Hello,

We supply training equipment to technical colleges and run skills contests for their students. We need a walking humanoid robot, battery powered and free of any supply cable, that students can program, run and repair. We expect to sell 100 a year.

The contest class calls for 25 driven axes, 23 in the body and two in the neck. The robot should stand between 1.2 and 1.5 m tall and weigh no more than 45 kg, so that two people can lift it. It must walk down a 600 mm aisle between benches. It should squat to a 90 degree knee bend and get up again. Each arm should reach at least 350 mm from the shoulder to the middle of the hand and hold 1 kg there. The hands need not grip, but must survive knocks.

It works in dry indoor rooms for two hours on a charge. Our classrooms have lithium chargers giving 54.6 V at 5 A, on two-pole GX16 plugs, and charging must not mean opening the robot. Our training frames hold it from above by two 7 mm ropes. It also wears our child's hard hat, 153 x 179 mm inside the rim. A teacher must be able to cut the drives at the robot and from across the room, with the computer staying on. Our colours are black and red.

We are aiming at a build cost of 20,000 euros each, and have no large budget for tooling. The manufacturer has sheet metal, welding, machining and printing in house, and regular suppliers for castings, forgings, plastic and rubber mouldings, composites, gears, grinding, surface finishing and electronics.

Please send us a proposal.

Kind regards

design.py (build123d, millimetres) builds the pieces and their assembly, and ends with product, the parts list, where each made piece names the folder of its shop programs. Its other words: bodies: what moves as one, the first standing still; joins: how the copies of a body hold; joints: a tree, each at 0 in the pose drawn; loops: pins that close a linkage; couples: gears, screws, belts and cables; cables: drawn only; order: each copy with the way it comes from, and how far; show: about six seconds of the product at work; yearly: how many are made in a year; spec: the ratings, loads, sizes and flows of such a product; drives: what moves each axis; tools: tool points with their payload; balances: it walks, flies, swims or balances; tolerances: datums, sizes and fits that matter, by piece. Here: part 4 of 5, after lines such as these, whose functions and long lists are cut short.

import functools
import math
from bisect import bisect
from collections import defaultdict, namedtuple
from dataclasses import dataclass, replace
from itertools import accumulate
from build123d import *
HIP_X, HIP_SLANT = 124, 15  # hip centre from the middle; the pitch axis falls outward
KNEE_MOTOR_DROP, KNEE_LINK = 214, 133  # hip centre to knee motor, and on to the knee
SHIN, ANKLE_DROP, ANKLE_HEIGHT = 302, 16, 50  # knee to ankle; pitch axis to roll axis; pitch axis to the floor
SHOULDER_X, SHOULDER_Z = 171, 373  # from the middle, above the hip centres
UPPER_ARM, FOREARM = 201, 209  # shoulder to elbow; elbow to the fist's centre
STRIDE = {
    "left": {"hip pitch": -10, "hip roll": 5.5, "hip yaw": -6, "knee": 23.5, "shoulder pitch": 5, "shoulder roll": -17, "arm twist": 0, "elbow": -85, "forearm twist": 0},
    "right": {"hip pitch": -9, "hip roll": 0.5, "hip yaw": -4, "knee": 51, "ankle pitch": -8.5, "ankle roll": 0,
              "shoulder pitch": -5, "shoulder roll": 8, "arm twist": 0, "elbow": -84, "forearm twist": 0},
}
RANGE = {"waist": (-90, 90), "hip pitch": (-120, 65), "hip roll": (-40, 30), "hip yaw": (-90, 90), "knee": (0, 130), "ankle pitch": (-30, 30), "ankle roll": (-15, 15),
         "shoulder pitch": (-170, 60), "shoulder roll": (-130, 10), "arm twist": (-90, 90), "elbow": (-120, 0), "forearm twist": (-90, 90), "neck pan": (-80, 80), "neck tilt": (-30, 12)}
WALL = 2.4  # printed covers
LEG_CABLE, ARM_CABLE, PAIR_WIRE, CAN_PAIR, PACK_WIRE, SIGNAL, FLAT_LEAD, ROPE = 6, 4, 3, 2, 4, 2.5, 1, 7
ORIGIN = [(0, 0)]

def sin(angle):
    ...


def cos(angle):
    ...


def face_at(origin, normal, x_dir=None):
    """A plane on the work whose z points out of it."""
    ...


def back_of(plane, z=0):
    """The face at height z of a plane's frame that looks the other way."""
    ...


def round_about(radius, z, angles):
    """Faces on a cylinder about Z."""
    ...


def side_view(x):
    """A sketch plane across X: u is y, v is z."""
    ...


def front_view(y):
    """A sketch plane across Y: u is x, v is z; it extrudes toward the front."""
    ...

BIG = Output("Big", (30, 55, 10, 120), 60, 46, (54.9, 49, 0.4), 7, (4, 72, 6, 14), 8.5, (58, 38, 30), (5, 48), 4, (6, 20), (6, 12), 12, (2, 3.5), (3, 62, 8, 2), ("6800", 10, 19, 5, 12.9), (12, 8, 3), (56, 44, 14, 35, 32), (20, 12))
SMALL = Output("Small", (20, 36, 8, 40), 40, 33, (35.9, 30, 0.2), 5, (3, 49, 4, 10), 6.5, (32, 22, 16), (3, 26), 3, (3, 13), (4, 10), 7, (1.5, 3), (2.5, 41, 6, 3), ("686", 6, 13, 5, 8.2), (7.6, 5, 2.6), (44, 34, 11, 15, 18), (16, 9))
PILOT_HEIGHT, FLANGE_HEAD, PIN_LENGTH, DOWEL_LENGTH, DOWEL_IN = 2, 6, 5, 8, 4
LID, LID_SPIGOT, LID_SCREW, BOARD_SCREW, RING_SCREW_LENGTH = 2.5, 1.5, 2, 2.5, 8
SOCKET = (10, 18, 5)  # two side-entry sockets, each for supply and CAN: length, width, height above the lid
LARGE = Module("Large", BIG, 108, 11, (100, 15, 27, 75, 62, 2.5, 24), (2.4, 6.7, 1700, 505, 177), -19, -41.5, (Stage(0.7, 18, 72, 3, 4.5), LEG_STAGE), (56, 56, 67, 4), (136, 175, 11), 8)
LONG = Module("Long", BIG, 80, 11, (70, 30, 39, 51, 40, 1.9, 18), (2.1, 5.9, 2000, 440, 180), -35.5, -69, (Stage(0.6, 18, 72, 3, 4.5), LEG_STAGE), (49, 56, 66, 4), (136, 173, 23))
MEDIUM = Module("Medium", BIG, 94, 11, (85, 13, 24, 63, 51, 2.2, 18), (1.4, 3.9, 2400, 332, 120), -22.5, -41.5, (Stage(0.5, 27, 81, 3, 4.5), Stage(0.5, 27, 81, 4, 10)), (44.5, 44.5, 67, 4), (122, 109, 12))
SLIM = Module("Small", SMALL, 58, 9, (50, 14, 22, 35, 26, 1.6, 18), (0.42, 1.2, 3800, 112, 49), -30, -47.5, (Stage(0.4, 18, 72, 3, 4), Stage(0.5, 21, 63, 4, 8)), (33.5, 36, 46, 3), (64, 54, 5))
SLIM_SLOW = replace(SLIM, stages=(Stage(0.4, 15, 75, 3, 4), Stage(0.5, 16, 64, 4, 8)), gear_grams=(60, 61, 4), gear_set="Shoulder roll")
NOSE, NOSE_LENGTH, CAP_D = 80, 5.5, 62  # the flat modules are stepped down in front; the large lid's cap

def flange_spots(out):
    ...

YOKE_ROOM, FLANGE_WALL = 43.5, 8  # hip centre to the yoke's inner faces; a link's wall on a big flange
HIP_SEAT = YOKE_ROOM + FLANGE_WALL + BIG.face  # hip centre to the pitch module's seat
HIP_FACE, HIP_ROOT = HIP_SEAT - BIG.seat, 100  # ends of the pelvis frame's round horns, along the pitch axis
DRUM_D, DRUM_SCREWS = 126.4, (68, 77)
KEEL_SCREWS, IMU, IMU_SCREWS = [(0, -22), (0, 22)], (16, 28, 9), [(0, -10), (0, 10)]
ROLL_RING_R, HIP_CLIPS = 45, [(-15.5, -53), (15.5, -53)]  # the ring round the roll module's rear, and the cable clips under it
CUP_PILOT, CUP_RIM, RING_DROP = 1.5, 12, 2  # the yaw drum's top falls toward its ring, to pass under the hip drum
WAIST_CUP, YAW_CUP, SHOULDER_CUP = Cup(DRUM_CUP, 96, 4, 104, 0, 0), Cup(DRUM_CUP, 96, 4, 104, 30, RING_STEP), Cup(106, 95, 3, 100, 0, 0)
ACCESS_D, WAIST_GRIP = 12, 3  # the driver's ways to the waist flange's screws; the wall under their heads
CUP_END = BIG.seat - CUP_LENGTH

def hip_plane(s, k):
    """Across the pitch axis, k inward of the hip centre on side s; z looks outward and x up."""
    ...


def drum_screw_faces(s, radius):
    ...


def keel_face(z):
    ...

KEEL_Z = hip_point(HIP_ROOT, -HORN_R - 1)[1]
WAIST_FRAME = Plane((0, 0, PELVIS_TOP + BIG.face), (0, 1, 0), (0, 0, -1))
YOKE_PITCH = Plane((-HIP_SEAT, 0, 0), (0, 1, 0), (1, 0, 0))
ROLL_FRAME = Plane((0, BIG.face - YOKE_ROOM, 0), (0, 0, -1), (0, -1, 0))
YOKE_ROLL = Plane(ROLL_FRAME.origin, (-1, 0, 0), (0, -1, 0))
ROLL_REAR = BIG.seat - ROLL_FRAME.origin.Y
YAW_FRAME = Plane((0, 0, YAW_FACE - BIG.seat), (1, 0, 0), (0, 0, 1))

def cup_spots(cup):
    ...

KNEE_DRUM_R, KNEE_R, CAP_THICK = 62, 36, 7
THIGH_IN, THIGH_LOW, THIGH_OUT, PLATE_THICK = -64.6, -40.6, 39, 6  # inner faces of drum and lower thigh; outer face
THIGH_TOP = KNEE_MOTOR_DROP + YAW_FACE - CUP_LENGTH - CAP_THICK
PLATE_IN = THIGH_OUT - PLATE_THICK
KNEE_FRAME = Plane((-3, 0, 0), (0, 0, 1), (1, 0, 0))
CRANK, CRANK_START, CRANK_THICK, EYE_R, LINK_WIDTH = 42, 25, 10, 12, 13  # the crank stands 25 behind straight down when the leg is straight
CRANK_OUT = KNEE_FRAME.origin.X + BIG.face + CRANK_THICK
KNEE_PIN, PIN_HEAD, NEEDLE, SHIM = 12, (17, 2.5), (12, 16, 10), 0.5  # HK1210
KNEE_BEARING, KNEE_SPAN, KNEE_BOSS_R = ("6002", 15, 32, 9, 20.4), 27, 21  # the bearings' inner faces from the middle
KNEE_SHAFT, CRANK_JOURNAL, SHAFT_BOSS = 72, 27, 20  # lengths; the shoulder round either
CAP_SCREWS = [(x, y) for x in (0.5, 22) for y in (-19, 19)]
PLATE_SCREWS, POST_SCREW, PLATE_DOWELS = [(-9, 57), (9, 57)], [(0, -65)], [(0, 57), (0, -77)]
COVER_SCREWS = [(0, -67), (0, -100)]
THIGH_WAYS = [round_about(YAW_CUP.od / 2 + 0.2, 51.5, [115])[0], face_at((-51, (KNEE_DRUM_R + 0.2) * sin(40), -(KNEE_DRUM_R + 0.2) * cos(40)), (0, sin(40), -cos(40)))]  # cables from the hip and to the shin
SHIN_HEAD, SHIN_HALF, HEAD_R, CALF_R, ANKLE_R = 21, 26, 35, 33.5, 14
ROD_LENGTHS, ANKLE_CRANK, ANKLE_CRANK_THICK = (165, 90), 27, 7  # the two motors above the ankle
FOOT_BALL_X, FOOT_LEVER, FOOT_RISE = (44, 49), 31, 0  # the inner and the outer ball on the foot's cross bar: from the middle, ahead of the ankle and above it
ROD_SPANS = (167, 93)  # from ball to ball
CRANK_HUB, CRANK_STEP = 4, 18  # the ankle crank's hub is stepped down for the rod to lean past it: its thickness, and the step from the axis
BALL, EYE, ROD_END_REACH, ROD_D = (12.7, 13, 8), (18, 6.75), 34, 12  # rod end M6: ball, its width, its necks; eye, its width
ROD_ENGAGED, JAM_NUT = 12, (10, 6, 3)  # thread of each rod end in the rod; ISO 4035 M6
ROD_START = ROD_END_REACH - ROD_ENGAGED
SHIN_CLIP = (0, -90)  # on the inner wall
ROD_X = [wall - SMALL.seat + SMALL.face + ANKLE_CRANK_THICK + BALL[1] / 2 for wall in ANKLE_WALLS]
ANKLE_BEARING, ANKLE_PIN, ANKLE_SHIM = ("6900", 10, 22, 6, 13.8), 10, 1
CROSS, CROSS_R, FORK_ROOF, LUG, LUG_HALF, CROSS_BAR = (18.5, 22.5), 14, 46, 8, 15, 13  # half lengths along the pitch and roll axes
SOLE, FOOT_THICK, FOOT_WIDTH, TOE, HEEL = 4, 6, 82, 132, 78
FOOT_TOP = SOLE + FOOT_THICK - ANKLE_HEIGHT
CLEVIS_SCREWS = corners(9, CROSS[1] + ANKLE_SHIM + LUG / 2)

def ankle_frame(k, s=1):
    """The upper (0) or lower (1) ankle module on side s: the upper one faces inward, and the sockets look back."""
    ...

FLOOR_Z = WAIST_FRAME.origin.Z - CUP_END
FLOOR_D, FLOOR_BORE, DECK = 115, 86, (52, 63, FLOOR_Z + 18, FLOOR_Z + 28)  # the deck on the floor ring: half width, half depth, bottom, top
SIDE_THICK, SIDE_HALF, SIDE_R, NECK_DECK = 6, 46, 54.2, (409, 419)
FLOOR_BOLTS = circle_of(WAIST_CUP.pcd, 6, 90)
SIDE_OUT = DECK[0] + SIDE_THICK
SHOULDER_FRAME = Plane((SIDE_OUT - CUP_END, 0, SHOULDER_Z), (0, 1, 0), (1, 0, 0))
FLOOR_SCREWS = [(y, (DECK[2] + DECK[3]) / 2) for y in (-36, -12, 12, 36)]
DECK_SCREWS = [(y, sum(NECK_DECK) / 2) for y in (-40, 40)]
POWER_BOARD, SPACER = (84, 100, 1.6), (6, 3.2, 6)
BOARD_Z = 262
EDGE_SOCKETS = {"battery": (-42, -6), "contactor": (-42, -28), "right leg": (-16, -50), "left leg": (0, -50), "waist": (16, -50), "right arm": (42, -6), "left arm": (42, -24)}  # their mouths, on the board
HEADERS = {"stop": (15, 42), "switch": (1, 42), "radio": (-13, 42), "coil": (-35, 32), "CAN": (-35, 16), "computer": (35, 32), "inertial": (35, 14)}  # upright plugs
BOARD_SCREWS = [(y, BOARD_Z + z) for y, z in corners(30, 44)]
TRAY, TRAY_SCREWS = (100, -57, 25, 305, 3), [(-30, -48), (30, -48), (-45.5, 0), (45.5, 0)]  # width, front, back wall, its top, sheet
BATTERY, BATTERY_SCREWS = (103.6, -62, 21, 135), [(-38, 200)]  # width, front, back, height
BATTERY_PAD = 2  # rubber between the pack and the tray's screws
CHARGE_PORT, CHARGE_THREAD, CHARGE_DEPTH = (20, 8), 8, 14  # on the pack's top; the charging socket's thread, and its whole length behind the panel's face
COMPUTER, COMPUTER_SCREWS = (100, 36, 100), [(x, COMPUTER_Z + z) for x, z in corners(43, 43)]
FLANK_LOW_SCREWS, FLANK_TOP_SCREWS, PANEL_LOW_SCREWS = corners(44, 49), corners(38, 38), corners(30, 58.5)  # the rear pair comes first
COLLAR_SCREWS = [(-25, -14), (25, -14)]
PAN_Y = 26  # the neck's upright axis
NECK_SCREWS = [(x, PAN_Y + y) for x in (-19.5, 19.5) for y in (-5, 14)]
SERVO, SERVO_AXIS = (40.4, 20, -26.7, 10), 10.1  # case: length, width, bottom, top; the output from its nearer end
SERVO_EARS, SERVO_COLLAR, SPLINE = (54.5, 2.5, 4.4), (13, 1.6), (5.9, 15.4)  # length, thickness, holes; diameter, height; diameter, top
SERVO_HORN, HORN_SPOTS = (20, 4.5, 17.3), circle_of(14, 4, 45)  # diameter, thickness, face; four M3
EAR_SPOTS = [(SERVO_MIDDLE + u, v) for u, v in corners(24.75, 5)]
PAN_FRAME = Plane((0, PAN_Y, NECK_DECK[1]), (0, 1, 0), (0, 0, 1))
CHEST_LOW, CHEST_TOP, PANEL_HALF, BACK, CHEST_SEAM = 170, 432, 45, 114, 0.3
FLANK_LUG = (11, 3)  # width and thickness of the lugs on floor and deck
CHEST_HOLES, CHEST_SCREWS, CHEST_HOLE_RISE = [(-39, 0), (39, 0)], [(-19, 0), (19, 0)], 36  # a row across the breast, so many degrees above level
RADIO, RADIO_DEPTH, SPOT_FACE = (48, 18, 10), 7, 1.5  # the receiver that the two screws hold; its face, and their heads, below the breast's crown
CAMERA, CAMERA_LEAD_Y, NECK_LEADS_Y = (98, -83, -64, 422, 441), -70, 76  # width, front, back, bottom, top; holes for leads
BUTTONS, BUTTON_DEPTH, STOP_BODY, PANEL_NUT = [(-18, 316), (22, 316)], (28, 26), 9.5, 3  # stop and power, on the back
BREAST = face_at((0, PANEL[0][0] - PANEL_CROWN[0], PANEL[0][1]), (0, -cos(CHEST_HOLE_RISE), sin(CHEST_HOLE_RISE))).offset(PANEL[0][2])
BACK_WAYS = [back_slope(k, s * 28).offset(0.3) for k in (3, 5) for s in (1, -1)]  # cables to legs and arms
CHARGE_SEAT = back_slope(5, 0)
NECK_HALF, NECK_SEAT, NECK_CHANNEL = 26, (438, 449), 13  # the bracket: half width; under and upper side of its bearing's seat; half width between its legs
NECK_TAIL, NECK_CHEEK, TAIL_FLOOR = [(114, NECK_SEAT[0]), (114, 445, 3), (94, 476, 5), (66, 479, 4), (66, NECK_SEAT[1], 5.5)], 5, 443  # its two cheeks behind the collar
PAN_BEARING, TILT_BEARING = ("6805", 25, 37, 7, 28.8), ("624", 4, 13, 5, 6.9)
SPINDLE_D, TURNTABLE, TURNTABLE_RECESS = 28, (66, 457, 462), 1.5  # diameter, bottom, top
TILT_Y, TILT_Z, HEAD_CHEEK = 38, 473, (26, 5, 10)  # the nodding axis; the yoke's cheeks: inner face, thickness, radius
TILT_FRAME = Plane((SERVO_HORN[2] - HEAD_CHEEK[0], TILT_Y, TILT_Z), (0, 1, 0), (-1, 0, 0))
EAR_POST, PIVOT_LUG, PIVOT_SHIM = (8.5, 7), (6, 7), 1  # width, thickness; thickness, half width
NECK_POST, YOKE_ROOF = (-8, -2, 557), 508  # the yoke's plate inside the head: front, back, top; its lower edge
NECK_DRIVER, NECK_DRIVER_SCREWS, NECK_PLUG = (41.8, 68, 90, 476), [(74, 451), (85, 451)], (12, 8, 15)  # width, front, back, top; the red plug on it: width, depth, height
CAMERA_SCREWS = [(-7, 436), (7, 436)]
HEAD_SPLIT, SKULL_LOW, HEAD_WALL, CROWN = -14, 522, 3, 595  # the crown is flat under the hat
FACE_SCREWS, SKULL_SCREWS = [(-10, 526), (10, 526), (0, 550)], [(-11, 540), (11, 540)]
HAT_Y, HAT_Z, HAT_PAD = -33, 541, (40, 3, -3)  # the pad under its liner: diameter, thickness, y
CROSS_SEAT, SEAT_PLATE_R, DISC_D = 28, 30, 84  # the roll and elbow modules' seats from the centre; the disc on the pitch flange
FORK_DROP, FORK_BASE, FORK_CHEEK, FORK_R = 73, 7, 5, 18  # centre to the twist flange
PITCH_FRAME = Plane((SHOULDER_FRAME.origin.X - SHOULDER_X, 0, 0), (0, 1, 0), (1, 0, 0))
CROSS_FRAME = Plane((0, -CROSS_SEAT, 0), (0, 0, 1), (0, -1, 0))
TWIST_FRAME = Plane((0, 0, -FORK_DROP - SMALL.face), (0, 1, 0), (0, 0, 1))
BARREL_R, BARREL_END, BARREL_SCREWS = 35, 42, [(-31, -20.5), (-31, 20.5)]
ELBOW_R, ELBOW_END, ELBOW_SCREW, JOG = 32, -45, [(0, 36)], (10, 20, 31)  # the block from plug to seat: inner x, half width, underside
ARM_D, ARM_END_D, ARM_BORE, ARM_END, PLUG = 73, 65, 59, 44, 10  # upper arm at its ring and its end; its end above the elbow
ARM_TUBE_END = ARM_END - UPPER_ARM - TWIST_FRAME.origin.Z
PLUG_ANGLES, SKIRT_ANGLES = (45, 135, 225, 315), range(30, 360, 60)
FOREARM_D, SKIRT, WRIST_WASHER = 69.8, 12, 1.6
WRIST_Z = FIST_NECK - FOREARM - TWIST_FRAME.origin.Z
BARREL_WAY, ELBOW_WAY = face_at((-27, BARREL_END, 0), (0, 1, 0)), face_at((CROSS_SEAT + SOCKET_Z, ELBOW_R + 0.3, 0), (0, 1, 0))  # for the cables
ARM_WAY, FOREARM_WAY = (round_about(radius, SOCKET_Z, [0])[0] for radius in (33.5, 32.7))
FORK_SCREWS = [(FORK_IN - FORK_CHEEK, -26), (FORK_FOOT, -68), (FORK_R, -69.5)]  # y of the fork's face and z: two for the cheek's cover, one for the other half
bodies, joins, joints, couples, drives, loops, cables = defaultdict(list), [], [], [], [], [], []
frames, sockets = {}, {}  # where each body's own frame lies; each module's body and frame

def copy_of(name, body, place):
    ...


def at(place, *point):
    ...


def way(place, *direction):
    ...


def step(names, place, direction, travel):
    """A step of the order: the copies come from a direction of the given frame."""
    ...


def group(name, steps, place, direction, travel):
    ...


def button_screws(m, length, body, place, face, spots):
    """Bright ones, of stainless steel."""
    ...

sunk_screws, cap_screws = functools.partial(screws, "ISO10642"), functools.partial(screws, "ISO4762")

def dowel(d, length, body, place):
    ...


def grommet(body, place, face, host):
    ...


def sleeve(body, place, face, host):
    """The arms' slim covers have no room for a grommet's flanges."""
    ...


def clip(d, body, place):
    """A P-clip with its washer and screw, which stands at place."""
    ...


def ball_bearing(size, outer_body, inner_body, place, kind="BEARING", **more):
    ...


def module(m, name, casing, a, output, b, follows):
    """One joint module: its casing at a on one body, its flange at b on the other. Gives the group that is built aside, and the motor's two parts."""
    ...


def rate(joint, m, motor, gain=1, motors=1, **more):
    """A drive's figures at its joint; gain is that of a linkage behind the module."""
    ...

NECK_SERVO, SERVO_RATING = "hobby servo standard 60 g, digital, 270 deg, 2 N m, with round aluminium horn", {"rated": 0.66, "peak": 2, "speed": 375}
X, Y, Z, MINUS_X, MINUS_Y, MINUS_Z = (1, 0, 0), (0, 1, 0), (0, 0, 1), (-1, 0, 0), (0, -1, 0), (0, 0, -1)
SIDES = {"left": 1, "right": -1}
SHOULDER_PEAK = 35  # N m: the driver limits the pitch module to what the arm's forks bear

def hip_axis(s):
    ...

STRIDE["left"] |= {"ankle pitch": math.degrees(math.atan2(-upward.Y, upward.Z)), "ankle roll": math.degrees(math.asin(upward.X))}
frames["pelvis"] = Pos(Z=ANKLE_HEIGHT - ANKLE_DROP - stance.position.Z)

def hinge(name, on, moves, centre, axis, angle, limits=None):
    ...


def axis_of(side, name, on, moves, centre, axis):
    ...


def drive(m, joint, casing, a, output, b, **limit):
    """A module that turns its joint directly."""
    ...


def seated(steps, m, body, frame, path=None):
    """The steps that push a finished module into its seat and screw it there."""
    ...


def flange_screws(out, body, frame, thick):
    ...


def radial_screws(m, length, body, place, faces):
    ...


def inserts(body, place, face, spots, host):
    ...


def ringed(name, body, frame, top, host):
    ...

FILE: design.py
def crank_angle(pivot, target, span):
    """How far an ankle crank stands below straight ahead when its rod reaches the target."""
    d = target - pivot
    reach = math.hypot(d.Y, d.Z)
    return math.degrees(math.atan2(-d.Z, -d.Y) - math.acos((d.length ** 2 + ANKLE_CRANK ** 2 - span ** 2) / (2 * ANKLE_CRANK * reach)))


def build_foot(side):
    cross, foot = f"{side} ankle cross", f"{side} foot"
    c, f = frames[cross], frames[foot] * Pos(Z=ANKLE_DROP)
    width, block = ANKLE_BEARING[3], copy_of("Ankle cross", cross, c)
    faces = [(face_at((s * CROSS[0], 0, 0), (s, 0, 0)), f"{side} shin") for s in (1, -1)] + [(face_at((0, s * CROSS[1], -ANKLE_DROP), (0, s, 0)), foot) for s in (1, -1)]
    bearings = [ball_bearing(ANKLE_BEARING, cross, body, c * face.location * Pos(Z=-width)) for face, body in faces]
    shims = [copy_of("Ankle shim", body, c * face.location) for face, body in faces]
    seats = [step(b, c * face.location, Z, 8) for b, (face, _) in zip(bearings, faces)]
    sleeves = [step(copy_of(name, body, c * face.location * Pos(Z=width - 2 * half)), c * face.location, Z, 2 * half)
               for name, half, (face, body) in zip(("Ankle pitch sleeve", "Ankle roll sleeve"), CROSS, faces[1::2])]
    joins.extend([outer, block, "press"] for outer, _ in bearings)
    clevis, plate, sole = (copy_of(name, foot, f) for name in (f"{side.title()} foot clevis", "Foot plate", "Sole"))
    roll_pin = dowel(ANKLE_PIN, 60, foot, f * face_at((0, 30, -ANKLE_DROP), MINUS_Y).location)
    pitch_pin = dowel(ANKLE_PIN, 50, f"{side} shin", c * side_view(-25).location)
    joins.extend([[roll_pin, clevis, "press"], [sole, plate, "glue"], *([roll_pin if k > 1 else pitch_pin, b[1], "press"] for k, b in enumerate(bearings))])
    steps = [{"put": [clevis]}, *group(cross, [{"put": [block]}, *seats[::2], *sleeves, *seats[1::2]], c, Z, 50), step(shims[2:], c, Z, 40), step(roll_pin, f, Y, 65),
             step(plate, f, MINUS_Z, 10), sunk_screws(4, 14, foot, f, back_of(Plane.XY, FOOT_TOP - FOOT_THICK), CLEVIS_SCREWS), step(sole, f, MINUS_Z, 10)]
    return [*group(foot, steps, frames[f"{side} shin"], MINUS_Z, 60), step(shims[:2], c, Y, 50), step(pitch_pin, c, X, 55)], pitch_pin


def build_shin(side, s):
    body, foot = f"{side} shin", f"{side} foot"
    place = frames[body]
    shin = copy_of(f"{side.title()} shin", body, place)
    shaft = copy_of("Knee shaft", body, place * side_view(-KNEE_SHAFT / 2).location)
    foot_steps, pitch_pin = build_foot(side)
    joins.extend([[shaft, shin, "press"], [pitch_pin, shin, "press"]])
    steps, rod_steps, motors = [{"put": [shin]}, step(shaft, place, X, 70), *clip(LEG_CABLE, body, place * face_at((-s * SHIN_HALF, *SHIN_CLIP), (-s, 0, 0), MINUS_Y).location)], [], []
    for k, level in enumerate(("upper", "lower")):
        name, plane = f"{side} {level} ankle", ankle_frame(k, s)
        crank, rod, out = f"{name} crank", f"{name} rod", round(plane.z_dir.X)
        pivot, heel = Vector(out * ROD_X[k], 0, plane.origin.Z), frames[foot] * Pos(out * FOOT_BALL_X[k], -FOOT_LEVER, ANKLE_DROP + FOOT_RISE)
        arm = hinge(crank, body, crank, pivot, X, crank_angle(pivot, (place.inverse() * heel).position, ROD_SPANS[k]))
        a, b = place * plane.location, arm * Plane(plane.origin - pivot, MINUS_Y, plane.z_dir).location
        built, motor = module(SLIM, name, body, a, crank, b, crank)
        motors.append(motor)
        steps += [*seated(built, SLIM, body, a), step(copy_of("Ankle crank", crank, b), b, Z, 12), flange_screws(SMALL, crank, b, CRANK_HUB)]
        toe = arm * Pos(Y=-ANKLE_CRANK)
        along, across = (toe.position - heel.position).normalized(), Vector(way(place, *X))
        low = frames[rod] = Plane(heel.position, across - along * across.dot(along), along).location
        ends = [[copy_of("Rod end", rod, low * Rot(X=180)), copy_of("Rod end ball", foot, heel)], [copy_of("Rod end", rod, low * Pos(Z=ROD_SPANS[k])), copy_of("Rod end ball", crank, toe)]]
        bar = copy_of(("Long ankle rod", "Short ankle rod")[k], rod, low * Pos(Z=ROD_START))
        nuts = [copy_of("Jam nut", rod, low * Pos(Z=z)) for z in (ROD_START - JAM_NUT[2], ROD_SPANS[k] - ROD_START)]
        joints.append({"name": rod, "type": "ball", "on": crank, "moves": rod, "at": at(toe), "axis": way(low, *Z), "range": {"tilt": [-19, 19], "lean": [-100, 100], "turn": [-10, 10]}})
        loops.append({"between": [rod, foot], "type": "ball", "at": at(heel), "axis": way(heel, *X)})
        head = face_at((out * BALL[1] / 2, 0, 0), (out, 0, 0))
        eyes = [group(f"{rod} end {n + 1}", [{"put": ends[n]}, step(nuts[n], low, (0, 0, -z), 18)], low, (0, 0, z), 14) for n, z in enumerate((-1, 1))]
        rod_steps += [*group(rod, [{"put": [bar]}, *eyes[0], *eyes[1]], place, (out, 0, 0), 25), cap_screws(6, 20, crank, toe, head, ORIGIN), cap_screws(6, 25, foot, heel, head, ORIGIN)]
    rate(f"{side} ankle pitch", SLIM, motors[0], FOOT_LEVER / ANKLE_CRANK, 2, **{"with": f"{side} ankle roll"})
    rate(f"{side} ankle roll", SLIM, motors[1], sum(FOOT_BALL_X) / 2 / ANKLE_CRANK, 2, **{"with": f"{side} ankle pitch"})
    return steps + foot_steps + rod_steps, shin, shaft


def build_leg(side, s):
    hip, roll, thigh, shin, crank, link = (f"{side} {name}" for name in ("hip", "roll link", "thigh", "shin", "knee crank", "knee link"))
    axis_of(side, "hip pitch", "pelvis", "hip", (s * HIP_X, 0, 0), hip_axis(s))
    r = axis_of(side, "hip roll", hip, "roll link", (0, 0, 0), Y)
    top = axis_of(side, "hip yaw", roll, "thigh", (0, 0, 0), Z)
    axis_of(side, "knee", thigh, "shin", (0, 0, -KNEE_MOTOR_DROP - KNEE_LINK), X)
    axis_of(side, "ankle pitch", shin, "ankle cross", (0, 0, -SHIN), X)
    axis_of(side, "ankle roll", f"{side} ankle cross", "foot", (0, 0, -ANKLE_DROP), Y)
    bend, outward, inward = STRIDE[side]["knee"], (s, 0, 0), (-s, 0, 0)
    handed = top * Pos(Z=-KNEE_MOTOR_DROP)
    t = handed * Rot(Z=90 - 90 * s)  # the same frame and cap serve both legs
    yoke = frames[hip] * Rot(Y=s * HIP_SLANT + 90 - 90 * s)
    frame, cap, plate = copy_of("Thigh frame", thigh, t), copy_of("Thigh cap", thigh, t), copy_of(f"{side.title()} thigh plate", thigh, handed)
    # yaw drum
    a = top * Rot(Z=90 + 90 * s) * YAW_FRAME.location
    cup = copy_of("Yaw cup", thigh, a)
    yaw = [{"put": [cup]}, *seated(drive(MEDIUM, f"{side} hip yaw", thigh, a, roll, r * YAW_FRAME.location), MEDIUM, thigh, a), ringed("Thigh ring", thigh, a, BIG.seat - RING_DROP, cup)]
    # knee: motor, crank, link and the lever on the shin make a parallelogram
    arm = hinge(crank, thigh, crank, (0, 0, -KNEE_MOTOR_DROP), X, bend + CRANK_START)
    bar = hinge(link, crank, link, (s * (CRANK_OUT + SHIM + NEEDLE[2] / 2), 0, -CRANK), X, -bend - CRANK_START)
    loops.append({"between": [link, shin], "at": at(bar, 0, 0, -KNEE_LINK), "axis": way(bar, *X)})
    knee, b = t * KNEE_FRAME.location, arm * Plane((s * KNEE_FRAME.origin.X, 0, 0), MINUS_Z, outward).location
    built, motor = module(LARGE, f"{side} knee", thigh, knee, crank, b, crank)
    rate(f"{side} knee", LARGE, motor)  # toward either end of the range the driver holds the link's pull to 3.5 kN; one peak is listed
    flat = bar * Plane((-s * NEEDLE[2] / 2, 0, 0), MINUS_Z, outward).location
    lever, rod = copy_of("Knee crank", crank, b), copy_of("Knee link", link, flat)
    journal = copy_of("Crank journal", crank, b * Pos(Z=KNEE_SHAFT / 2 - CRANK_JOURNAL - KNEE_FRAME.origin.X))
    steady = ball_bearing(KNEE_BEARING, thigh, crank, t * side_view(KNEE_SPAN).location)
    dowels = [dowel(BIG.dowel, DOWEL_LENGTH, thigh, t * side_view(PLATE_IN - 5).location * Pos(*spot)) for spot in PLATE_DOWELS]
    cover = copy_of(f"{side.title()} thigh cover", thigh, handed)
    ways = [grommet(thigh, handed, face_at((s * w.origin.X, w.origin.Y, w.origin.Z), (s * w.z_dir.X, w.z_dir.Y, w.z_dir.Z)), cover) for w in THIGH_WAYS]
    needles = [copy_of("Needle bearing", link, flat * Pos(X=x)) for x in (0, KNEE_LINK)]
    shims, pins = ([copy_of(name, body, flat * Pos(x, 0, -SHIM)) for body, x in ((crank, 0), (shin, KNEE_LINK))] for name in ("Knee shim", "Knee pin"))
    shin_steps, shin_frame, shaft = build_shin(side, s)
    inner, outer = (ball_bearing(KNEE_BEARING, thigh, shin, t * face_at((k * KNEE_SPAN, 0, -KNEE_LINK), (k, 0, 0)).location) for k in (-1, 1))
    joins.extend([[pins[0], lever, "press"], [pins[1], shin_frame, "press"], [inner[0], frame, "press"], [outer[0], plate, "glue"], [inner[1], shaft, "press"], [outer[1], shaft, "press"], *([n, rod, "press"] for n in needles),
                  [journal, lever, "press"], [steady[0], plate, "glue"], [steady[1], journal, "press"], *([pin, frame, "press"] for pin in dowels)])
    # Journal, both pins and the plate's two bearings are pressed on the bench; shin, link and crank then go into the thigh together, while a sleeve backs the frame's bearing by its inner ring.
    # Retaining compound holds the two bearings in the plate.
    linkage = [{"put": [lever]}, step(journal, t, X, 20), step(steady, t, X, 15), step(shims[0], t, X, 25), *group(link, [{"put": [rod]}, step(needles, t, X, 12)], t, X, 25), step(pins[0], t, X, 35)]
    linkage = [step(shims[1], t, X, 25), *group(crank, linkage, t, X, 45), step(pins[1], t, X, 35), step(outer, t, X, 15)]
    roll_frame = r * ROLL_FRAME.location
    steps = [{"put": [frame]}, step(inner, t, X, 70), step(dowels, t, X, 8), step(cap, t, Z, 10), sunk_screws(5, 16, thigh, t, Plane.XY.offset(THIGH_TOP + CAP_THICK + CUP_PILOT), CAP_SCREWS),
             *group(f"{side} yaw drum", yaw, t, Z, 12), sunk_screws(YAW_CUP.screw, 14, thigh, t, back_of(Plane.XY, THIGH_TOP), cup_spots(YAW_CUP)),
             *seated(built, LARGE, thigh, knee), *group(shin, shin_steps + linkage, t, X, 150), flange_screws(BIG, crank, b, CRANK_THICK),
             step(plate, t, X, 40),
             sunk_screws(4, 14, thigh, t, side_view(THIGH_OUT), PLATE_SCREWS), sunk_screws(6, 16, thigh, t, side_view(THIGH_OUT), POST_SCREW),
             *group(f"{side} thigh cover", [{"put": [cover]}, *ways], t, MINUS_X, 100), sunk_screws(3, 8, thigh, t, back_of(side_view(THIGH_LOW)), [(y, -z) for y, z in COVER_SCREWS]),
             step(copy_of("Roll link", roll, r), r, Z, 12), flange_screws(BIG, roll, r * YAW_FRAME.location, FLANGE_WALL),
             *seated(drive(LONG, f"{side} hip roll", roll, roll_frame, hip, yoke * YOKE_ROLL.location), LONG, roll, roll_frame)]
    for d, k in ((LEG_CABLE, s), (2 * PAIR_WIRE, -s)):  # the cable to the thigh lies outside, the pair from the pelvis inside
        steps += clip(d, roll, r * face_at((k * HIP_CLIPS[1][0], ROLL_REAR, HIP_CLIPS[1][1]), Y, (k, 0, 0)).location)
    # the pitch module goes into the pelvis from the front, then outward into its seat
    p = frames["pelvis"]
    seat, drum = p * hip_plane(s, HIP_SEAT).location, p * hip_plane(s, HIP_FACE).location
    pitch = seated(drive(LARGE, f"{side} hip pitch", "pelvis", seat, hip, yoke * YOKE_PITCH.location), LARGE, "pelvis", seat, [way(seat, 0, 0, -12.7), [0, -110, 0]])
    mount = [step(copy_of("Hip drum", "pelvis", drum), drum, Z, 60), *radial_screws(3, 8, "pelvis", p, drum_screw_faces(s, DRUM_D / 2)),
             step(copy_of("Hip yoke", hip, yoke), yoke, X, 20), flange_screws(BIG, hip, yoke * YOKE_PITCH.location, FLANGE_WALL)]
    hang = [{"group": f"{side} leg", "steps": steps}, {"put": [f"@{side} leg"], "path": [way(r, 0, 6, 0), way(yoke, 220, 0, 0)]}, flange_screws(BIG, hip, yoke * YOKE_ROLL.location, FLANGE_WALL)]
    return pitch, mount, hang


def fork_covers(side, joint, body, place):
    steps = []
    for half, k in (("cheek", -1), ("cuff", 1)):
        steps.append(step(copy_of(f"{side.title()} {joint} {half}", body, place), place, (0, k, 0), 90))
        steps += [cap_screws(3, 8, body, place, face_at((0, y + 3 * k, z), (0, k, 0)), ORIGIN) for y, z in FORK_SCREWS if y * k > 0]
    return steps


def build_arm(side, s):
    shoulder, upper_fork, upper, lower_fork, forearm = (f"{side} {name}" for name in ("shoulder", "shoulder fork", "upper arm", "elbow fork", "forearm"))
    bracket = axis_of(side, "shoulder pitch", "torso", "shoulder", (s * SHOULDER_X, 0, SHOULDER_Z), X) * Rot(Y=90 - 90 * s)
    high = axis_of(side, "shoulder roll", shoulder, "shoulder fork", (0, 0, 0), Y)
    u = axis_of(side, "arm twist", upper_fork, "upper arm", (0, 0, 0), Z)
    low = axis_of(side, "elbow", upper, "elbow fork", (0, 0, -UPPER_ARM), X) * Rot(Z=90 * s)
    f = axis_of(side, "forearm twist", lower_fork, "forearm", (0, 0, 0), Z)
    twist = Plane(TWIST_FRAME.origin, MINUS_Y, Z).location
    # forearm and fist
    a = f * TWIST_FRAME.location
    cap, shell, core, fist = copy_of("Forearm cap", forearm, a), copy_of("Forearm", forearm, a), *(copy_of(name, forearm, f * Pos(Z=-FOREARM)) for name in ("Fist core", "Fist"))
    joins.append([fist, core, "overmould"])
    hand = [{"put": [shell]}, sleeve(forearm, a, FOREARM_WAY, shell), *group(f"{side} fist", [{"put": [core]}, step(fist, a, MINUS_Z, 40)], a, MINUS_Z, 10),
            step(copy_of("Wrist washer", forearm, a * Pos(Z=WRIST_Z + 5)), a, Z, 105), cap_screws(6, 16, forearm, a, Plane.XY.offset(WRIST_Z + 5 + WRIST_WASHER), ORIGIN)]
    steps = [{"put": [cap]}, *seated(drive(SLIM, f"{side} forearm twist", forearm, a, lower_fork, low * twist), SLIM, forearm, a), ringed("Forearm ring", forearm, a, SMALL.seat, cap),
             *group(f"{side} hand", hand, a, MINUS_Z, 80), *radial_screws(2.5, 5, forearm, a, round_about(FOREARM_D / 2, -SKIRT / 2, SKIRT_ANGLES)),
             step(copy_of("Arm fork", lower_fork, low), a, Z, 10), flange_screws(SMALL, lower_fork, low * twist, FORK_BASE)]
    # elbow
    e = u * Pos(Z=-UPPER_ARM)
    turned_e = e * Rot(Z=90 - 90 * s)
    a, b = e * Plane((s * CROSS_SEAT, 0, 0), Y, (s, 0, 0)).location, low * CROSS_FRAME.location
    barrel = copy_of(f"{side.title()} elbow barrel", upper, e)
    steps = [{"put": [copy_of("Elbow bracket", upper, turned_e)]}, *seated(drive(SLIM, f"{side} elbow", upper, a, lower_fork, b), SLIM, upper, a),
             *group(f"{side} elbow barrel", [{"put": [barrel]}, inserts(upper, turned_e, side_view(JOG[0]), ELBOW_SCREW, barrel),
                                             sleeve(upper, e, face_at((s * ELBOW_WAY.origin.X, ELBOW_WAY.origin.Y, 0), Y), barrel)], turned_e, MINUS_X, 80),
             sunk_screws(3, 30, upper, turned_e, side_view(CROSS_SEAT + SMALL.seat), ELBOW_SCREW), *group(forearm, steps, b, Z, 90), flange_screws(SMALL, lower_fork, b, FORK_CHEEK)]
    # upper arm
    a = u * TWIST_FRAME.location
    tube_copy = copy_of("Upper arm", upper, a)
    steps = [{"put": [tube_copy]}, sleeve(upper, a, ARM_WAY, tube_copy), *seated(drive(SLIM, f"{side} arm twist", upper, a, upper_fork, high * twist), SLIM, upper, a), ringed("Upper arm ring", upper, a, SMALL.seat, tube_copy),
             *group(f"{side} elbow", steps, a, MINUS_Z, 30), *radial_screws(3, 10, upper, a, round_about(ARM_END_D / 2, ARM_TUBE_END + PLUG / 2, PLUG_ANGLES)), *fork_covers(side, "elbow", lower_fork, low),
             step(copy_of("Arm fork", upper_fork, high), a, Z, 10), flange_screws(SMALL, upper_fork, high * twist, FORK_BASE)]
    # shoulder
    a, b = bracket * Plane(CROSS_FRAME.origin, MINUS_X, MINUS_Y).location, high * CROSS_FRAME.location
    barrel = copy_of("Shoulder barrel", shoulder, bracket)
    arm = [step(copy_of("Shoulder bracket", shoulder, bracket), bracket, X, 15), flange_screws(BIG, shoulder, bracket * PITCH_FRAME.location, FLANGE_WALL),
           *seated(drive(SLIM_SLOW, f"{side} shoulder roll", shoulder, a, upper_fork, b), SLIM, shoulder, a),
           *group(f"{side} shoulder barrel", [{"put": [barrel]}, inserts(shoulder, bracket, front_view(-CROSS_SEAT), BARREL_SCREWS, barrel), sleeve(shoulder, bracket, BARREL_WAY, barrel)], bracket, Y, 90),
           sunk_screws(3, 10, shoulder, bracket, front_view(-CROSS_SEAT - SMALL.seat), BARREL_SCREWS),
           {"group": f"{side} arm", "steps": steps}, {"put": [f"@{side} arm"], "path": [way(b, 0, 0, 6), [s * 120, 0, -40]]}, flange_screws(SMALL, upper_fork, b, FORK_CHEEK), *fork_covers(side, "shoulder", upper_fork, high)]
    # the torso's side, with the pitch module in its cup
    wall = frames["torso"] * Rot(Z=90 - 90 * s)
    a = frames["torso"] * Plane((s * SHOULDER_FRAME.origin.X, 0, SHOULDER_Z), Y, (s, 0, 0)).location
    cup = [{"put": [copy_of("Shoulder cup", "torso", a)]}, *seated(drive(MEDIUM, f"{side} shoulder pitch", "torso", a, shoulder, bracket * PITCH_FRAME.location, peak=SHOULDER_PEAK), MEDIUM, "torso", a)]
    steps = [{"put": [copy_of("Torso side", "torso", wall)]}, *group(f"{side} shoulder cup", cup, wall, X, 15),
             sunk_screws(SHOULDER_CUP.screw, 12, "torso", a, back_of(Plane.XY, CUP_END - SIDE_THICK), cup_spots(SHOULDER_CUP))]
    outside = side_view(SIDE_OUT)
    if s > 0:
        steps += [step([copy_of("Board spacer", "torso", wall * outside.location * Pos(*spot)) for spot in BOARD_SCREWS], wall, X, 10),
                  step(copy_of("Power board", "torso", wall * outside.location * Pos(0, BOARD_Z, SPACER[2])), wall, X, 10), cap_screws(3, 12, "torso", wall, outside.offset(SPACER[2] + POWER_BOARD[2]), BOARD_SCREWS)]
    else:
        steps += [step([copy_of(name, "torso", wall * outside.location * Pos(0, z)) for name, (_, z) in zip(("Bus interface", "Contactor"), BOARD_SCREWS[::2])], wall, X, 10), cap_screws(3, 8, "torso", wall, outside.offset(3), BOARD_SCREWS)]
    flank = [*group(f"{side} torso side", steps, wall, X, 30), sunk_screws(4, 12, "torso", wall, outside, FLOOR_SCREWS)]
    return flank, sunk_screws(4, 12, "torso", wall, outside, DECK_SCREWS), cap_screws(4, 12, "torso", wall, outside, [(s * y, z) for y, z in BATTERY_SCREWS]), arm


def build_chest(t):
    steps = [step(copy_of(f"{side.title()} chest flank", "torso", t), t, (s, 0, 0), 100) for side, s in SIDES.items()]
    from_below = lambda length, z, spots: [sunk_screws(3, length, "torso", t, back_of(Plane.XY, z), pair) for pair in (spots[:2], spots[2:])]
    steps += [*from_below(8, DECK[2] - FLANK_LUG[1], FLANK_LOW_SCREWS), sunk_screws(3, 10, "torso", t, Plane.XY.offset(NECK_DECK[1] + FLANK_LUG[1]), FLANK_TOP_SCREWS[2:])]
    front = [{"put": [copy_of("Chest front", "torso", t)]}, step(copy_of("Radio stop", "torso", t * BREAST.offset(-RADIO_DEPTH).location), t * BREAST.location, MINUS_Z, 15),
             button_screws(4, 12, "torso", t, BREAST.offset(-SPOT_FACE), CHEST_SCREWS)]
    panel, holes = copy_of("Chest back", "torso", t), [t * face_at((x, BACK, z), Y).location for x, z in BUTTONS]
    buttons = [copy_of(button, "torso", hole) for button, hole in zip(("Stop button", "Power button"), holes)]
    inlet = t * CHARGE_SEAT.location
    back = [{"put": [panel]}, step(buttons, t, Y, 30), step([copy_of("Panel nut", "torso", hole * Pos(Z=-WALL - PANEL_NUT)) for hole in holes], t, MINUS_Y, 26),
            step(copy_of("Stop contacts", "torso", holes[0]), t, MINUS_Y, 10), *(grommet("torso", t, face, panel) for face in BACK_WAYS),
            step(copy_of("Charging socket", "torso", inlet), inlet, Z, 20), step(copy_of("Panel nut", "torso", inlet * Pos(Z=-WALL - PANEL_NUT)), inlet, MINUS_Z, 15)]
    camera = [{"put": [copy_of("Collar", "torso", t)]}, step(copy_of("Depth camera", "torso", t), t, MINUS_Y, 10), cap_screws(3, 30, "torso", t, face_at((0, CAMERA[2] + 26, 0), Y, MINUS_X), CAMERA_SCREWS)]
    return steps + [*group("chest front", front, t, MINUS_Y, 120), *group("chest back", back, t, Y, 120), *from_below(10, CHEST_LOW, PANEL_LOW_SCREWS),
                    sunk_screws(3, 20, "torso", t, Plane.XY.offset(CHEST_TOP), FLANK_TOP_SCREWS[:2]), *group("collar", camera, t, Z, 60), cap_screws(3, 25, "torso", t, Plane.XY.offset(CHEST_TOP + 5), COLLAR_SCREWS)]


def servo(joint, casing, output, place):
    """A servo that turns its joint directly: case, output and horn."""
    parts = [copy_of("Servo case", casing, place), copy_of("Servo output", output, place), copy_of("Servo horn", output, place)]
    drives.append({"joint": joint, "by": parts[:2], **SERVO_RATING, "brake": False})
    return parts

def build_neck(t):
    """The deck with the pan servo, and over it the bracket with bearing, spindle and driver."""
    hinge("neck pan", "torso", "neck", (0, PAN_Y, NECK_SEAT[1]), Z, 0, RANGE["neck pan"])
    pan = t * PAN_FRAME.location
    bracket, spindle = copy_of("Neck bracket", "torso", t), copy_of("Neck spindle", "neck", pan)
    bearing = ball_bearing(PAN_BEARING, "torso", "neck", frames["neck"] * Pos(Z=-PAN_BEARING[3]))
    joins.extend([[bearing[0], bracket, "press"], [spindle, bearing[1], "press"]])
    bridge = [{"put": [bracket]}, *group("neck spindle", [{"put": [spindle]}, step(bearing, t, MINUS_Z, 15)], t, Z, 20),
              step([copy_of(name, "torso", t) for name in ("Neck driver", "Neck plug")], t, Z, 40), button_screws(3, 10, "torso", t, side_view(NECK_HALF), NECK_DRIVER_SCREWS)]
    return [{"put": [copy_of("Neck deck", "torso", t)]}, step(servo("neck pan", "torso", "neck", pan), t, Z, 30), cap_screws(3, 10, "torso", t, PAN_FRAME.offset(SERVO_EARS[1]), EAR_SPOTS),
            *group("neck bracket", bridge, t, Z, 25), sunk_screws(4, 16, "torso", t, back_of(Plane.XY, NECK_DECK[0]), [(x, -y) for x, y in NECK_SCREWS])]


def build_head(t):
    hinge("neck tilt", "neck", "head", (0, TILT_Y - PAN_Y, TILT_Z - NECK_SEAT[1]), X, 0, RANGE["neck tilt"])
    inner, thick, _ = HEAD_CHEEK
    pivot, behind = face_at((inner, TILT_Y, TILT_Z), X), lambda y: face_at((0, y, 0), Y, MINUS_X)
    yoke, face, skull = (copy_of(name, "head", t) for name in ("Head yoke", "Face", "Skull"))
    hat, pad = copy_of("Hard hat", "head", t * Pos(0, HAT_Y, HAT_Z)), copy_of("Hat pad", "head", t * Pos(0, HAT_Y + HAT_PAD[2], CROWN))
    bearing = ball_bearing(TILT_BEARING, "head", "neck", t * pivot.location)
    joins.extend([[bearing[0], yoke, "press"], [pad, face, "glue"], [pad, hat, "glue"]])
    return [step(copy_of("Neck turntable", "neck", t), t, Z, 10), sunk_screws(3, 30, "neck", t, PAN_FRAME.offset(TURNTABLE[2] - NECK_DECK[1]), HORN_SPOTS),
            step(servo("neck tilt", "neck", "head", t * TILT_FRAME.location), t, Z, 30), cap_screws(3, 10, "neck", t, TILT_FRAME.offset(SERVO_EARS[1]), EAR_SPOTS),
            *group("head yoke", [{"put": [yoke]}, step(bearing, t, X, 8)], t, Z, 30), cap_screws(3, 10, "head", t, TILT_FRAME.offset(SERVO_HORN[2] + thick), HORN_SPOTS),
            step(copy_of("Pivot shim", "neck", t * pivot.offset(-PIVOT_SHIM).location), t, Z, 25), button_screws(4, 12, "neck", t, pivot.offset(thick), ORIGIN),
            *group("face", [{"put": [face]}, inserts("head", t, behind(NECK_POST[0]), FACE_SCREWS, face)], t, MINUS_Y, 30), cap_screws(3, 12, "head", t, behind(NECK_POST[1]), FACE_SCREWS),
            step(skull, t, Y, 70), cap_screws(3, 10, "head", t, behind(NECK_POST[1] + 4), SKULL_SCREWS), step(pad, t, Z, 5), step(hat, t, Z, 80)]


def build_robot():
    p = frames["pelvis"]
    frame = copy_of("Pelvis frame", "pelvis", p)
    t = hinge("waist", "pelvis", "torso", (0, 0, 0), Z, 0, RANGE["waist"])
    a, b = t * WAIST_FRAME.location, p * WAIST_FRAME.location
    waist = [{"put": [copy_of("Waist sleeve", "torso", a)]}, *seated(drive(MEDIUM, "waist", "torso", a, "pelvis", b), MEDIUM, "torso", a)]
    pitch, mount, hang = (sum(steps, []) for steps in zip(*(build_leg(side, s) for side, s in SIDES.items())))
    flanks, deck_screws, battery_screws, arms = zip(*(build_arm(side, s) for side, s in SIDES.items()))
    keel = keel_face(KEEL_Z - 3)
    tray = [{"put": [copy_of("Battery tray", "torso", t)]}, step(copy_of("Computer", "torso", t), t, Y, 10), sunk_screws(3, 8, "torso", t, front_view(TRAY[2]), COMPUTER_SCREWS)]
    pack, pad = copy_of("Battery", "torso", t), copy_of("Battery pad", "torso", t)
    joins.append([pad, pack, "glue"])
    return [{"put": [frame]}, *group("waist", waist, p, Z, 15), {**cap_screws(BIG.bolts[0], 8, "pelvis", b, Plane.XY.offset(BIG.face + WAIST_GRIP), flange_spots(BIG)), "travel": 140}, *pitch, *mount,
            step(copy_of("Inertial unit", "pelvis", p), p, MINUS_Z, 30), cap_screws(3, 8, "pelvis", p, keel, IMU_SCREWS), step(copy_of("Keel box", "pelvis", p), p, MINUS_Z, 30), cap_screws(3, 8, "pelvis", p, keel, KEEL_SCREWS), *hang,
            step(copy_of("Torso floor", "torso", t), t, Z, 15), cap_screws(WAIST_CUP.screw, 14, "torso", t, Plane.XY.offset(FLOOR_Z + 7), FLOOR_BOLTS),
            *group("battery tray", tray, t, Z, 10), sunk_screws(3, 8, "torso", t, Plane.XY.offset(DECK[3] + TRAY[4]), TRAY_SCREWS), *sum(flanks, []),
            *group("neck deck", build_neck(t), t, Z, 70), *deck_screws, *group("battery", [{"put": [pack]}, step(pad, t, MINUS_Z, 10)], t, MINUS_Y, 110), *battery_screws, *build_chest(t), *build_head(t), *sum(arms, [])]


order = build_robot()


# ---------------------------------------------------------------- cables
# Supply rails
#   Pack, 48 V, 60 A fuse: battery to power board, 6 mm2 on XT60.
#   Charge, 54.6 V, 5 A: from the socket on the back to the pack's own port, 1 mm2; the charger is a unit apart.
#   Drives, 48 V, 20 A lasting and 60 A peak: from the pack through the contactor, which a transistor and a resistor bridge for precharge, to the board's capacitors, clamp and five fuses.
#   Logic, 12 V, 3 A: from the pack through the power button and the board's converter, to computer and fan, inertial unit, radio stop and the contactor's coil.
#   Neck, 6.8 V, 6 A: from the drives' rail through the neck's driver to the pan and the tilt servo, 2.6 A each at stall, by their three-wire leads.
#   USB, 5 V, 1 A: from the computer to the bus interface and the depth camera.
# Each motor hangs on the driver in its own module by three flat phase leads and its thermistor's pair; both encoder chips sit on that driver, and there are no brakes.
# A driver turns its current down as the winding nears 110 C, so that the rated torque lasts as long as the housing sheds the heat
# Each chain carries 48 V and one CAN pair from socket to socket:
#   leg, 2.5 mm2, laced into one bundle, 20 A fuse: hip pitch, hip roll, hip yaw, knee (35 A drivers), lower and upper ankle (15 A drivers)
#   arm, 1 mm2, 15 A fuse: shoulder pitch (35 A driver), shoulder roll, arm twist, elbow, forearm twist (15 A drivers)
#   waist, 1 mm2, 15 A fuse: one 35 A driver, then the neck's driver; the inertial unit shares its CAN pair
# Each CAN pair has 120 ohms at both ends: a limb's in the bus interface and its last driver, the waist's in the neck's driver and the inertial unit.
# The stop button and the radio stop's contact lie in series with the contactor's coil and the precharge transistor's input: either cuts the drives, and the logic stays on.
# The radio stop wakes with its contact open and is armed by hand; the rail is precharged while the contactor pulls in, and after a stop the drivers wait for a new start.
SLEEVE, RED_WIRE = "black rubber", "red plastic"


def on(body, *points, s=1):
    """Points of a body's own frame, each with its heading or without; s mirrors them for the right side."""
    place = frames[body]
    return [[body, at(place, s * p[0], *p[1:3])] + ([way(place, s * p[3][0], *p[3][1:])] if len(p) > 3 else []) for p in points]


def plug(name, port, leaving):
    """The mouth of one of a module's two sockets."""
    body, frame, m = sockets[name]
    return [[body, at(frame, m.out.board[2] + SOCKET[0] / 2, port * SOCKET[1] / 4, m.lid_z - LID - SOCKET[2] / 2 - 0.2), way(frame, 1 if leaving else -1, 0, 0)]]


def edge_plug(name, pole=0):
    y, z = EDGE_SOCKETS[name]
    down = abs(z) == POWER_BOARD[1] / 2
    return on("torso", (SIDE_OUT + SPACER[2] + POWER_BOARD[2] + 3, y, BOARD_Z + z + 3.6 * pole, MINUS_Z if down else (0, math.copysign(1, y), 0)))


def header(name):
    y, z = HEADERS[name]
    return on("torso", (SIDE_OUT + SPACER[2] + POWER_BOARD[2] + 7, y, BOARD_Z + z, X))


def cable(d, finish, *runs):
    cables.append({"d": d, "finish": finish, "through": sum(runs, [])})


def torso(*points, s=1):
    return on("torso", *points, s=s)


def limb(side, body, *points):
    """A thigh's points are taken from its knee motor."""
    drop = KNEE_MOTOR_DROP if body == "thigh" else 0
    return on(f"{side} {body}", *((x, y, z - drop, *heading) for x, y, z, *heading in points), s=SIDES[side])


LEG_HOLE, LEG_WAY, ARM_WAY_OUT = tuple(BACK_WAYS[0].origin)[1:], tuple(BACK_WAYS[0].z_dir), tuple(BACK_WAYS[2].z_dir)
PACK_TOP = DECK[3] + TRAY[4] + BATTERY_PAD + BATTERY[3] + 8
cable(PACK_WIRE, SLEEVE, edge_plug("battery", -1), torso((66, -56, 244), (57, -66, 230), (44, -76, 240), (32, -80, 290), (25, -76, 335), (24, -60, 351), (24, -47, PACK_TOP, MINUS_Z)))
cable(PACK_WIRE, RED_WIRE, edge_plug("battery", 1), torso((66, -56, 256), (56, -68, 246), (38, -73, 254), (22, -76, 295), (16, -75, 335), (16, -60, 351), (16, -47, PACK_TOP, MINUS_Z)))
cable(ARM_CABLE, SLEEVE, torso((*CHARGE_SEAT.offset(-CHARGE_DEPTH).origin, tuple(-CHARGE_SEAT.z_dir)), (8, 54, 366), (18, 20, 356), (*CHARGE_PORT, PACK_TOP, MINUS_Z)))
cable(PACK_WIRE, RED_WIRE, edge_plug("contactor", 1), torso((67, -56, 232), (58, -66, 218), (30, -78, 212), (-30, -78, 214), (-58, -66, 222), (-70, -44, 226), (-70, -22, 226, Y)))
cable(PACK_WIRE, RED_WIRE, edge_plug("contactor", -1), torso((68, -54, 224), (58, -63, 209), (30, -72, 204), (-30, -72, 205), (-56, -63, 210), (-68, -44, 212), (-68, -22, 212, Y)))
cable(ARM_CABLE, SLEEVE, edge_plug("waist"), torso((68, 24, 199), (65, 46, 193), (50, 54, 193), (28, 40, 193), (10, 34, 186), (4.5, 33, 166)), plug("waist", 1, False))
cable(SIGNAL, SLEEVE, header("stop"), torso((80, 22, 305), (72, 52, 312), (30, 70, 326), (-10, 71, 326), (BUTTONS[0][0], BACK - BUTTON_DEPTH[0], BUTTONS[0][1], Y)))
cable(SIGNAL, SLEEVE, header("switch"), torso((82, 10, 301), (80, 40, 304), (58, 68, 314), (32, 76, 316), (BUTTONS[1][0], BACK - BUTTON_DEPTH[1], BUTTONS[1][1], Y)))
cable(SIGNAL, SLEEVE, header("radio"), torso((80, -22, 306), (68, -52, 326), (50, -68, 360), (40, -82, 390), (*BREAST.from_local_coords((RADIO[0] / 2, 0, -RADIO_DEPTH - RADIO[2] / 2)), MINUS_X)))
cable(SIGNAL, SLEEVE, header("coil"), torso((78, -44, 292), (62, -62, 288), (30, -67, 280), (-30, -68, 276), (-60, -60, 268), (-70, -20, 256), (-70, -6, 236, MINUS_Z)))
cable(SIGNAL, SLEEVE, header("CAN"), torso((78, -45, 282), (62, -60, 300), (30, -67, 310), (-30, -68, 308), (-58, -58, 300), (-65, -28, 284), (-65, -12, 294, Z)))
cable(SIGNAL, SLEEVE, header("computer"), torso((80, 43, 293), (70, 54, 290), (COMPUTER[0] / 2, 50, 288, MINUS_X)))
cable(SIGNAL, SLEEVE, torso((-COMPUTER[0] / 2, 50, 270, MINUS_X), (-59, 50, 271), (-66, 44, 273), (-66, 22, 280), (-65, 12, 294, Z)))
cable(SIGNAL + 0.5, SLEEVE, torso((0, 40, 302, Z), (0, 30, 340), (0, -30, 372), (0, -62, 396), (0, CAMERA_LEAD_Y, CAMERA[3], Z)))
cable(ARM_CABLE, SLEEVE, plug("waist", -1, True), torso((-4.5, 33, 166), (-10, 34, 186), (-28, 44, 193), (-42, 70, 198), (-44, 80, 250), (-44, 78, 320), (-22, 66, 374), (-3, 64, 408), (-3, 69, 425), (-3, NECK_LEADS_Y, TAIL_FLOOR, Z)))
SERVO_LEAD = (SERVO_AXIS, 0, SERVO[2] + 4)
cable(SIGNAL, SLEEVE, torso((*PAN_FRAME.from_local_coords(SERVO_LEAD), Y), (2, 54, 399), (3, 64, 410), (3, 69, 425), (3, NECK_LEADS_Y, TAIL_FLOOR, Z)))
for finish, k in ((SLEEVE, 1.4), (RED_WIRE, 0), (SLEEVE, -1.4)):  # the tilt servo's three wires, in a loop that follows the head's turn
    cable(1.3, finish, [["neck", at(frames["torso"] * Pos(Z=-k) * TILT_FRAME.location, *SERVO_LEAD), list(Y)]],
          torso((6, 60 + k, 473 - k), (-7 - k, 63, 480), (1, 64, 488 + k), (18 + k, 68, 486), (19 + k, 78, 494 + k), (8, 79, 500 + k), (-k, NECK_LEADS_Y, NECK_DRIVER[3] + NECK_PLUG[2], MINUS_Z)))
cable(SIGNAL, SLEEVE, header("inertial"), torso((81, 42, 270), (72, 62, 240), (50, 70, 208), (32, 79, 198), (30.75, *LEG_HOLE, LEG_WAY), (33, 104, 164), (34, 106, 126), (52, 112, 70), (94, 108, 56), (100, 100, 74), (70, 94, 92), (30, 90, 84)),
      on("pelvis", (4, 70, 30), (3, 54, -10), (5, 48, -32), (11, 38, -37.5), (15, 29, -40), (8, 19, KEEL_Z - 7, MINUS_X)))

for body, frame, m in sockets.values():  # from the windings, round the rotor, to the driver's rim
    od, stack, length, bore = m.motor[:4]
    start, end = ((od + bore) / 4, m.stack_z - (length + stack) / 2), (m.out.board[0] / 2 - 1.5, m.board_z)
    between = [(CAP_D / 2 + 3.5, m.rim_z + 0.9), (CAP_D / 2 - 2, m.rim_z - 0.2)] if m.cap else [((start[0] + end[0]) / 2, (start[1] + end[1]) / 2)]
    for finish, angle in ((RED_WIRE, 120), ("yellow plastic", 160), (SLEEVE, 200), ("white plastic", 230)):
        cable(FLAT_LEAD, finish, [[body, at(frame, r * cos(angle + 10 * k), r * sin(angle + 10 * k), z)] for k, (r, z) in enumerate([start, *between, end])])
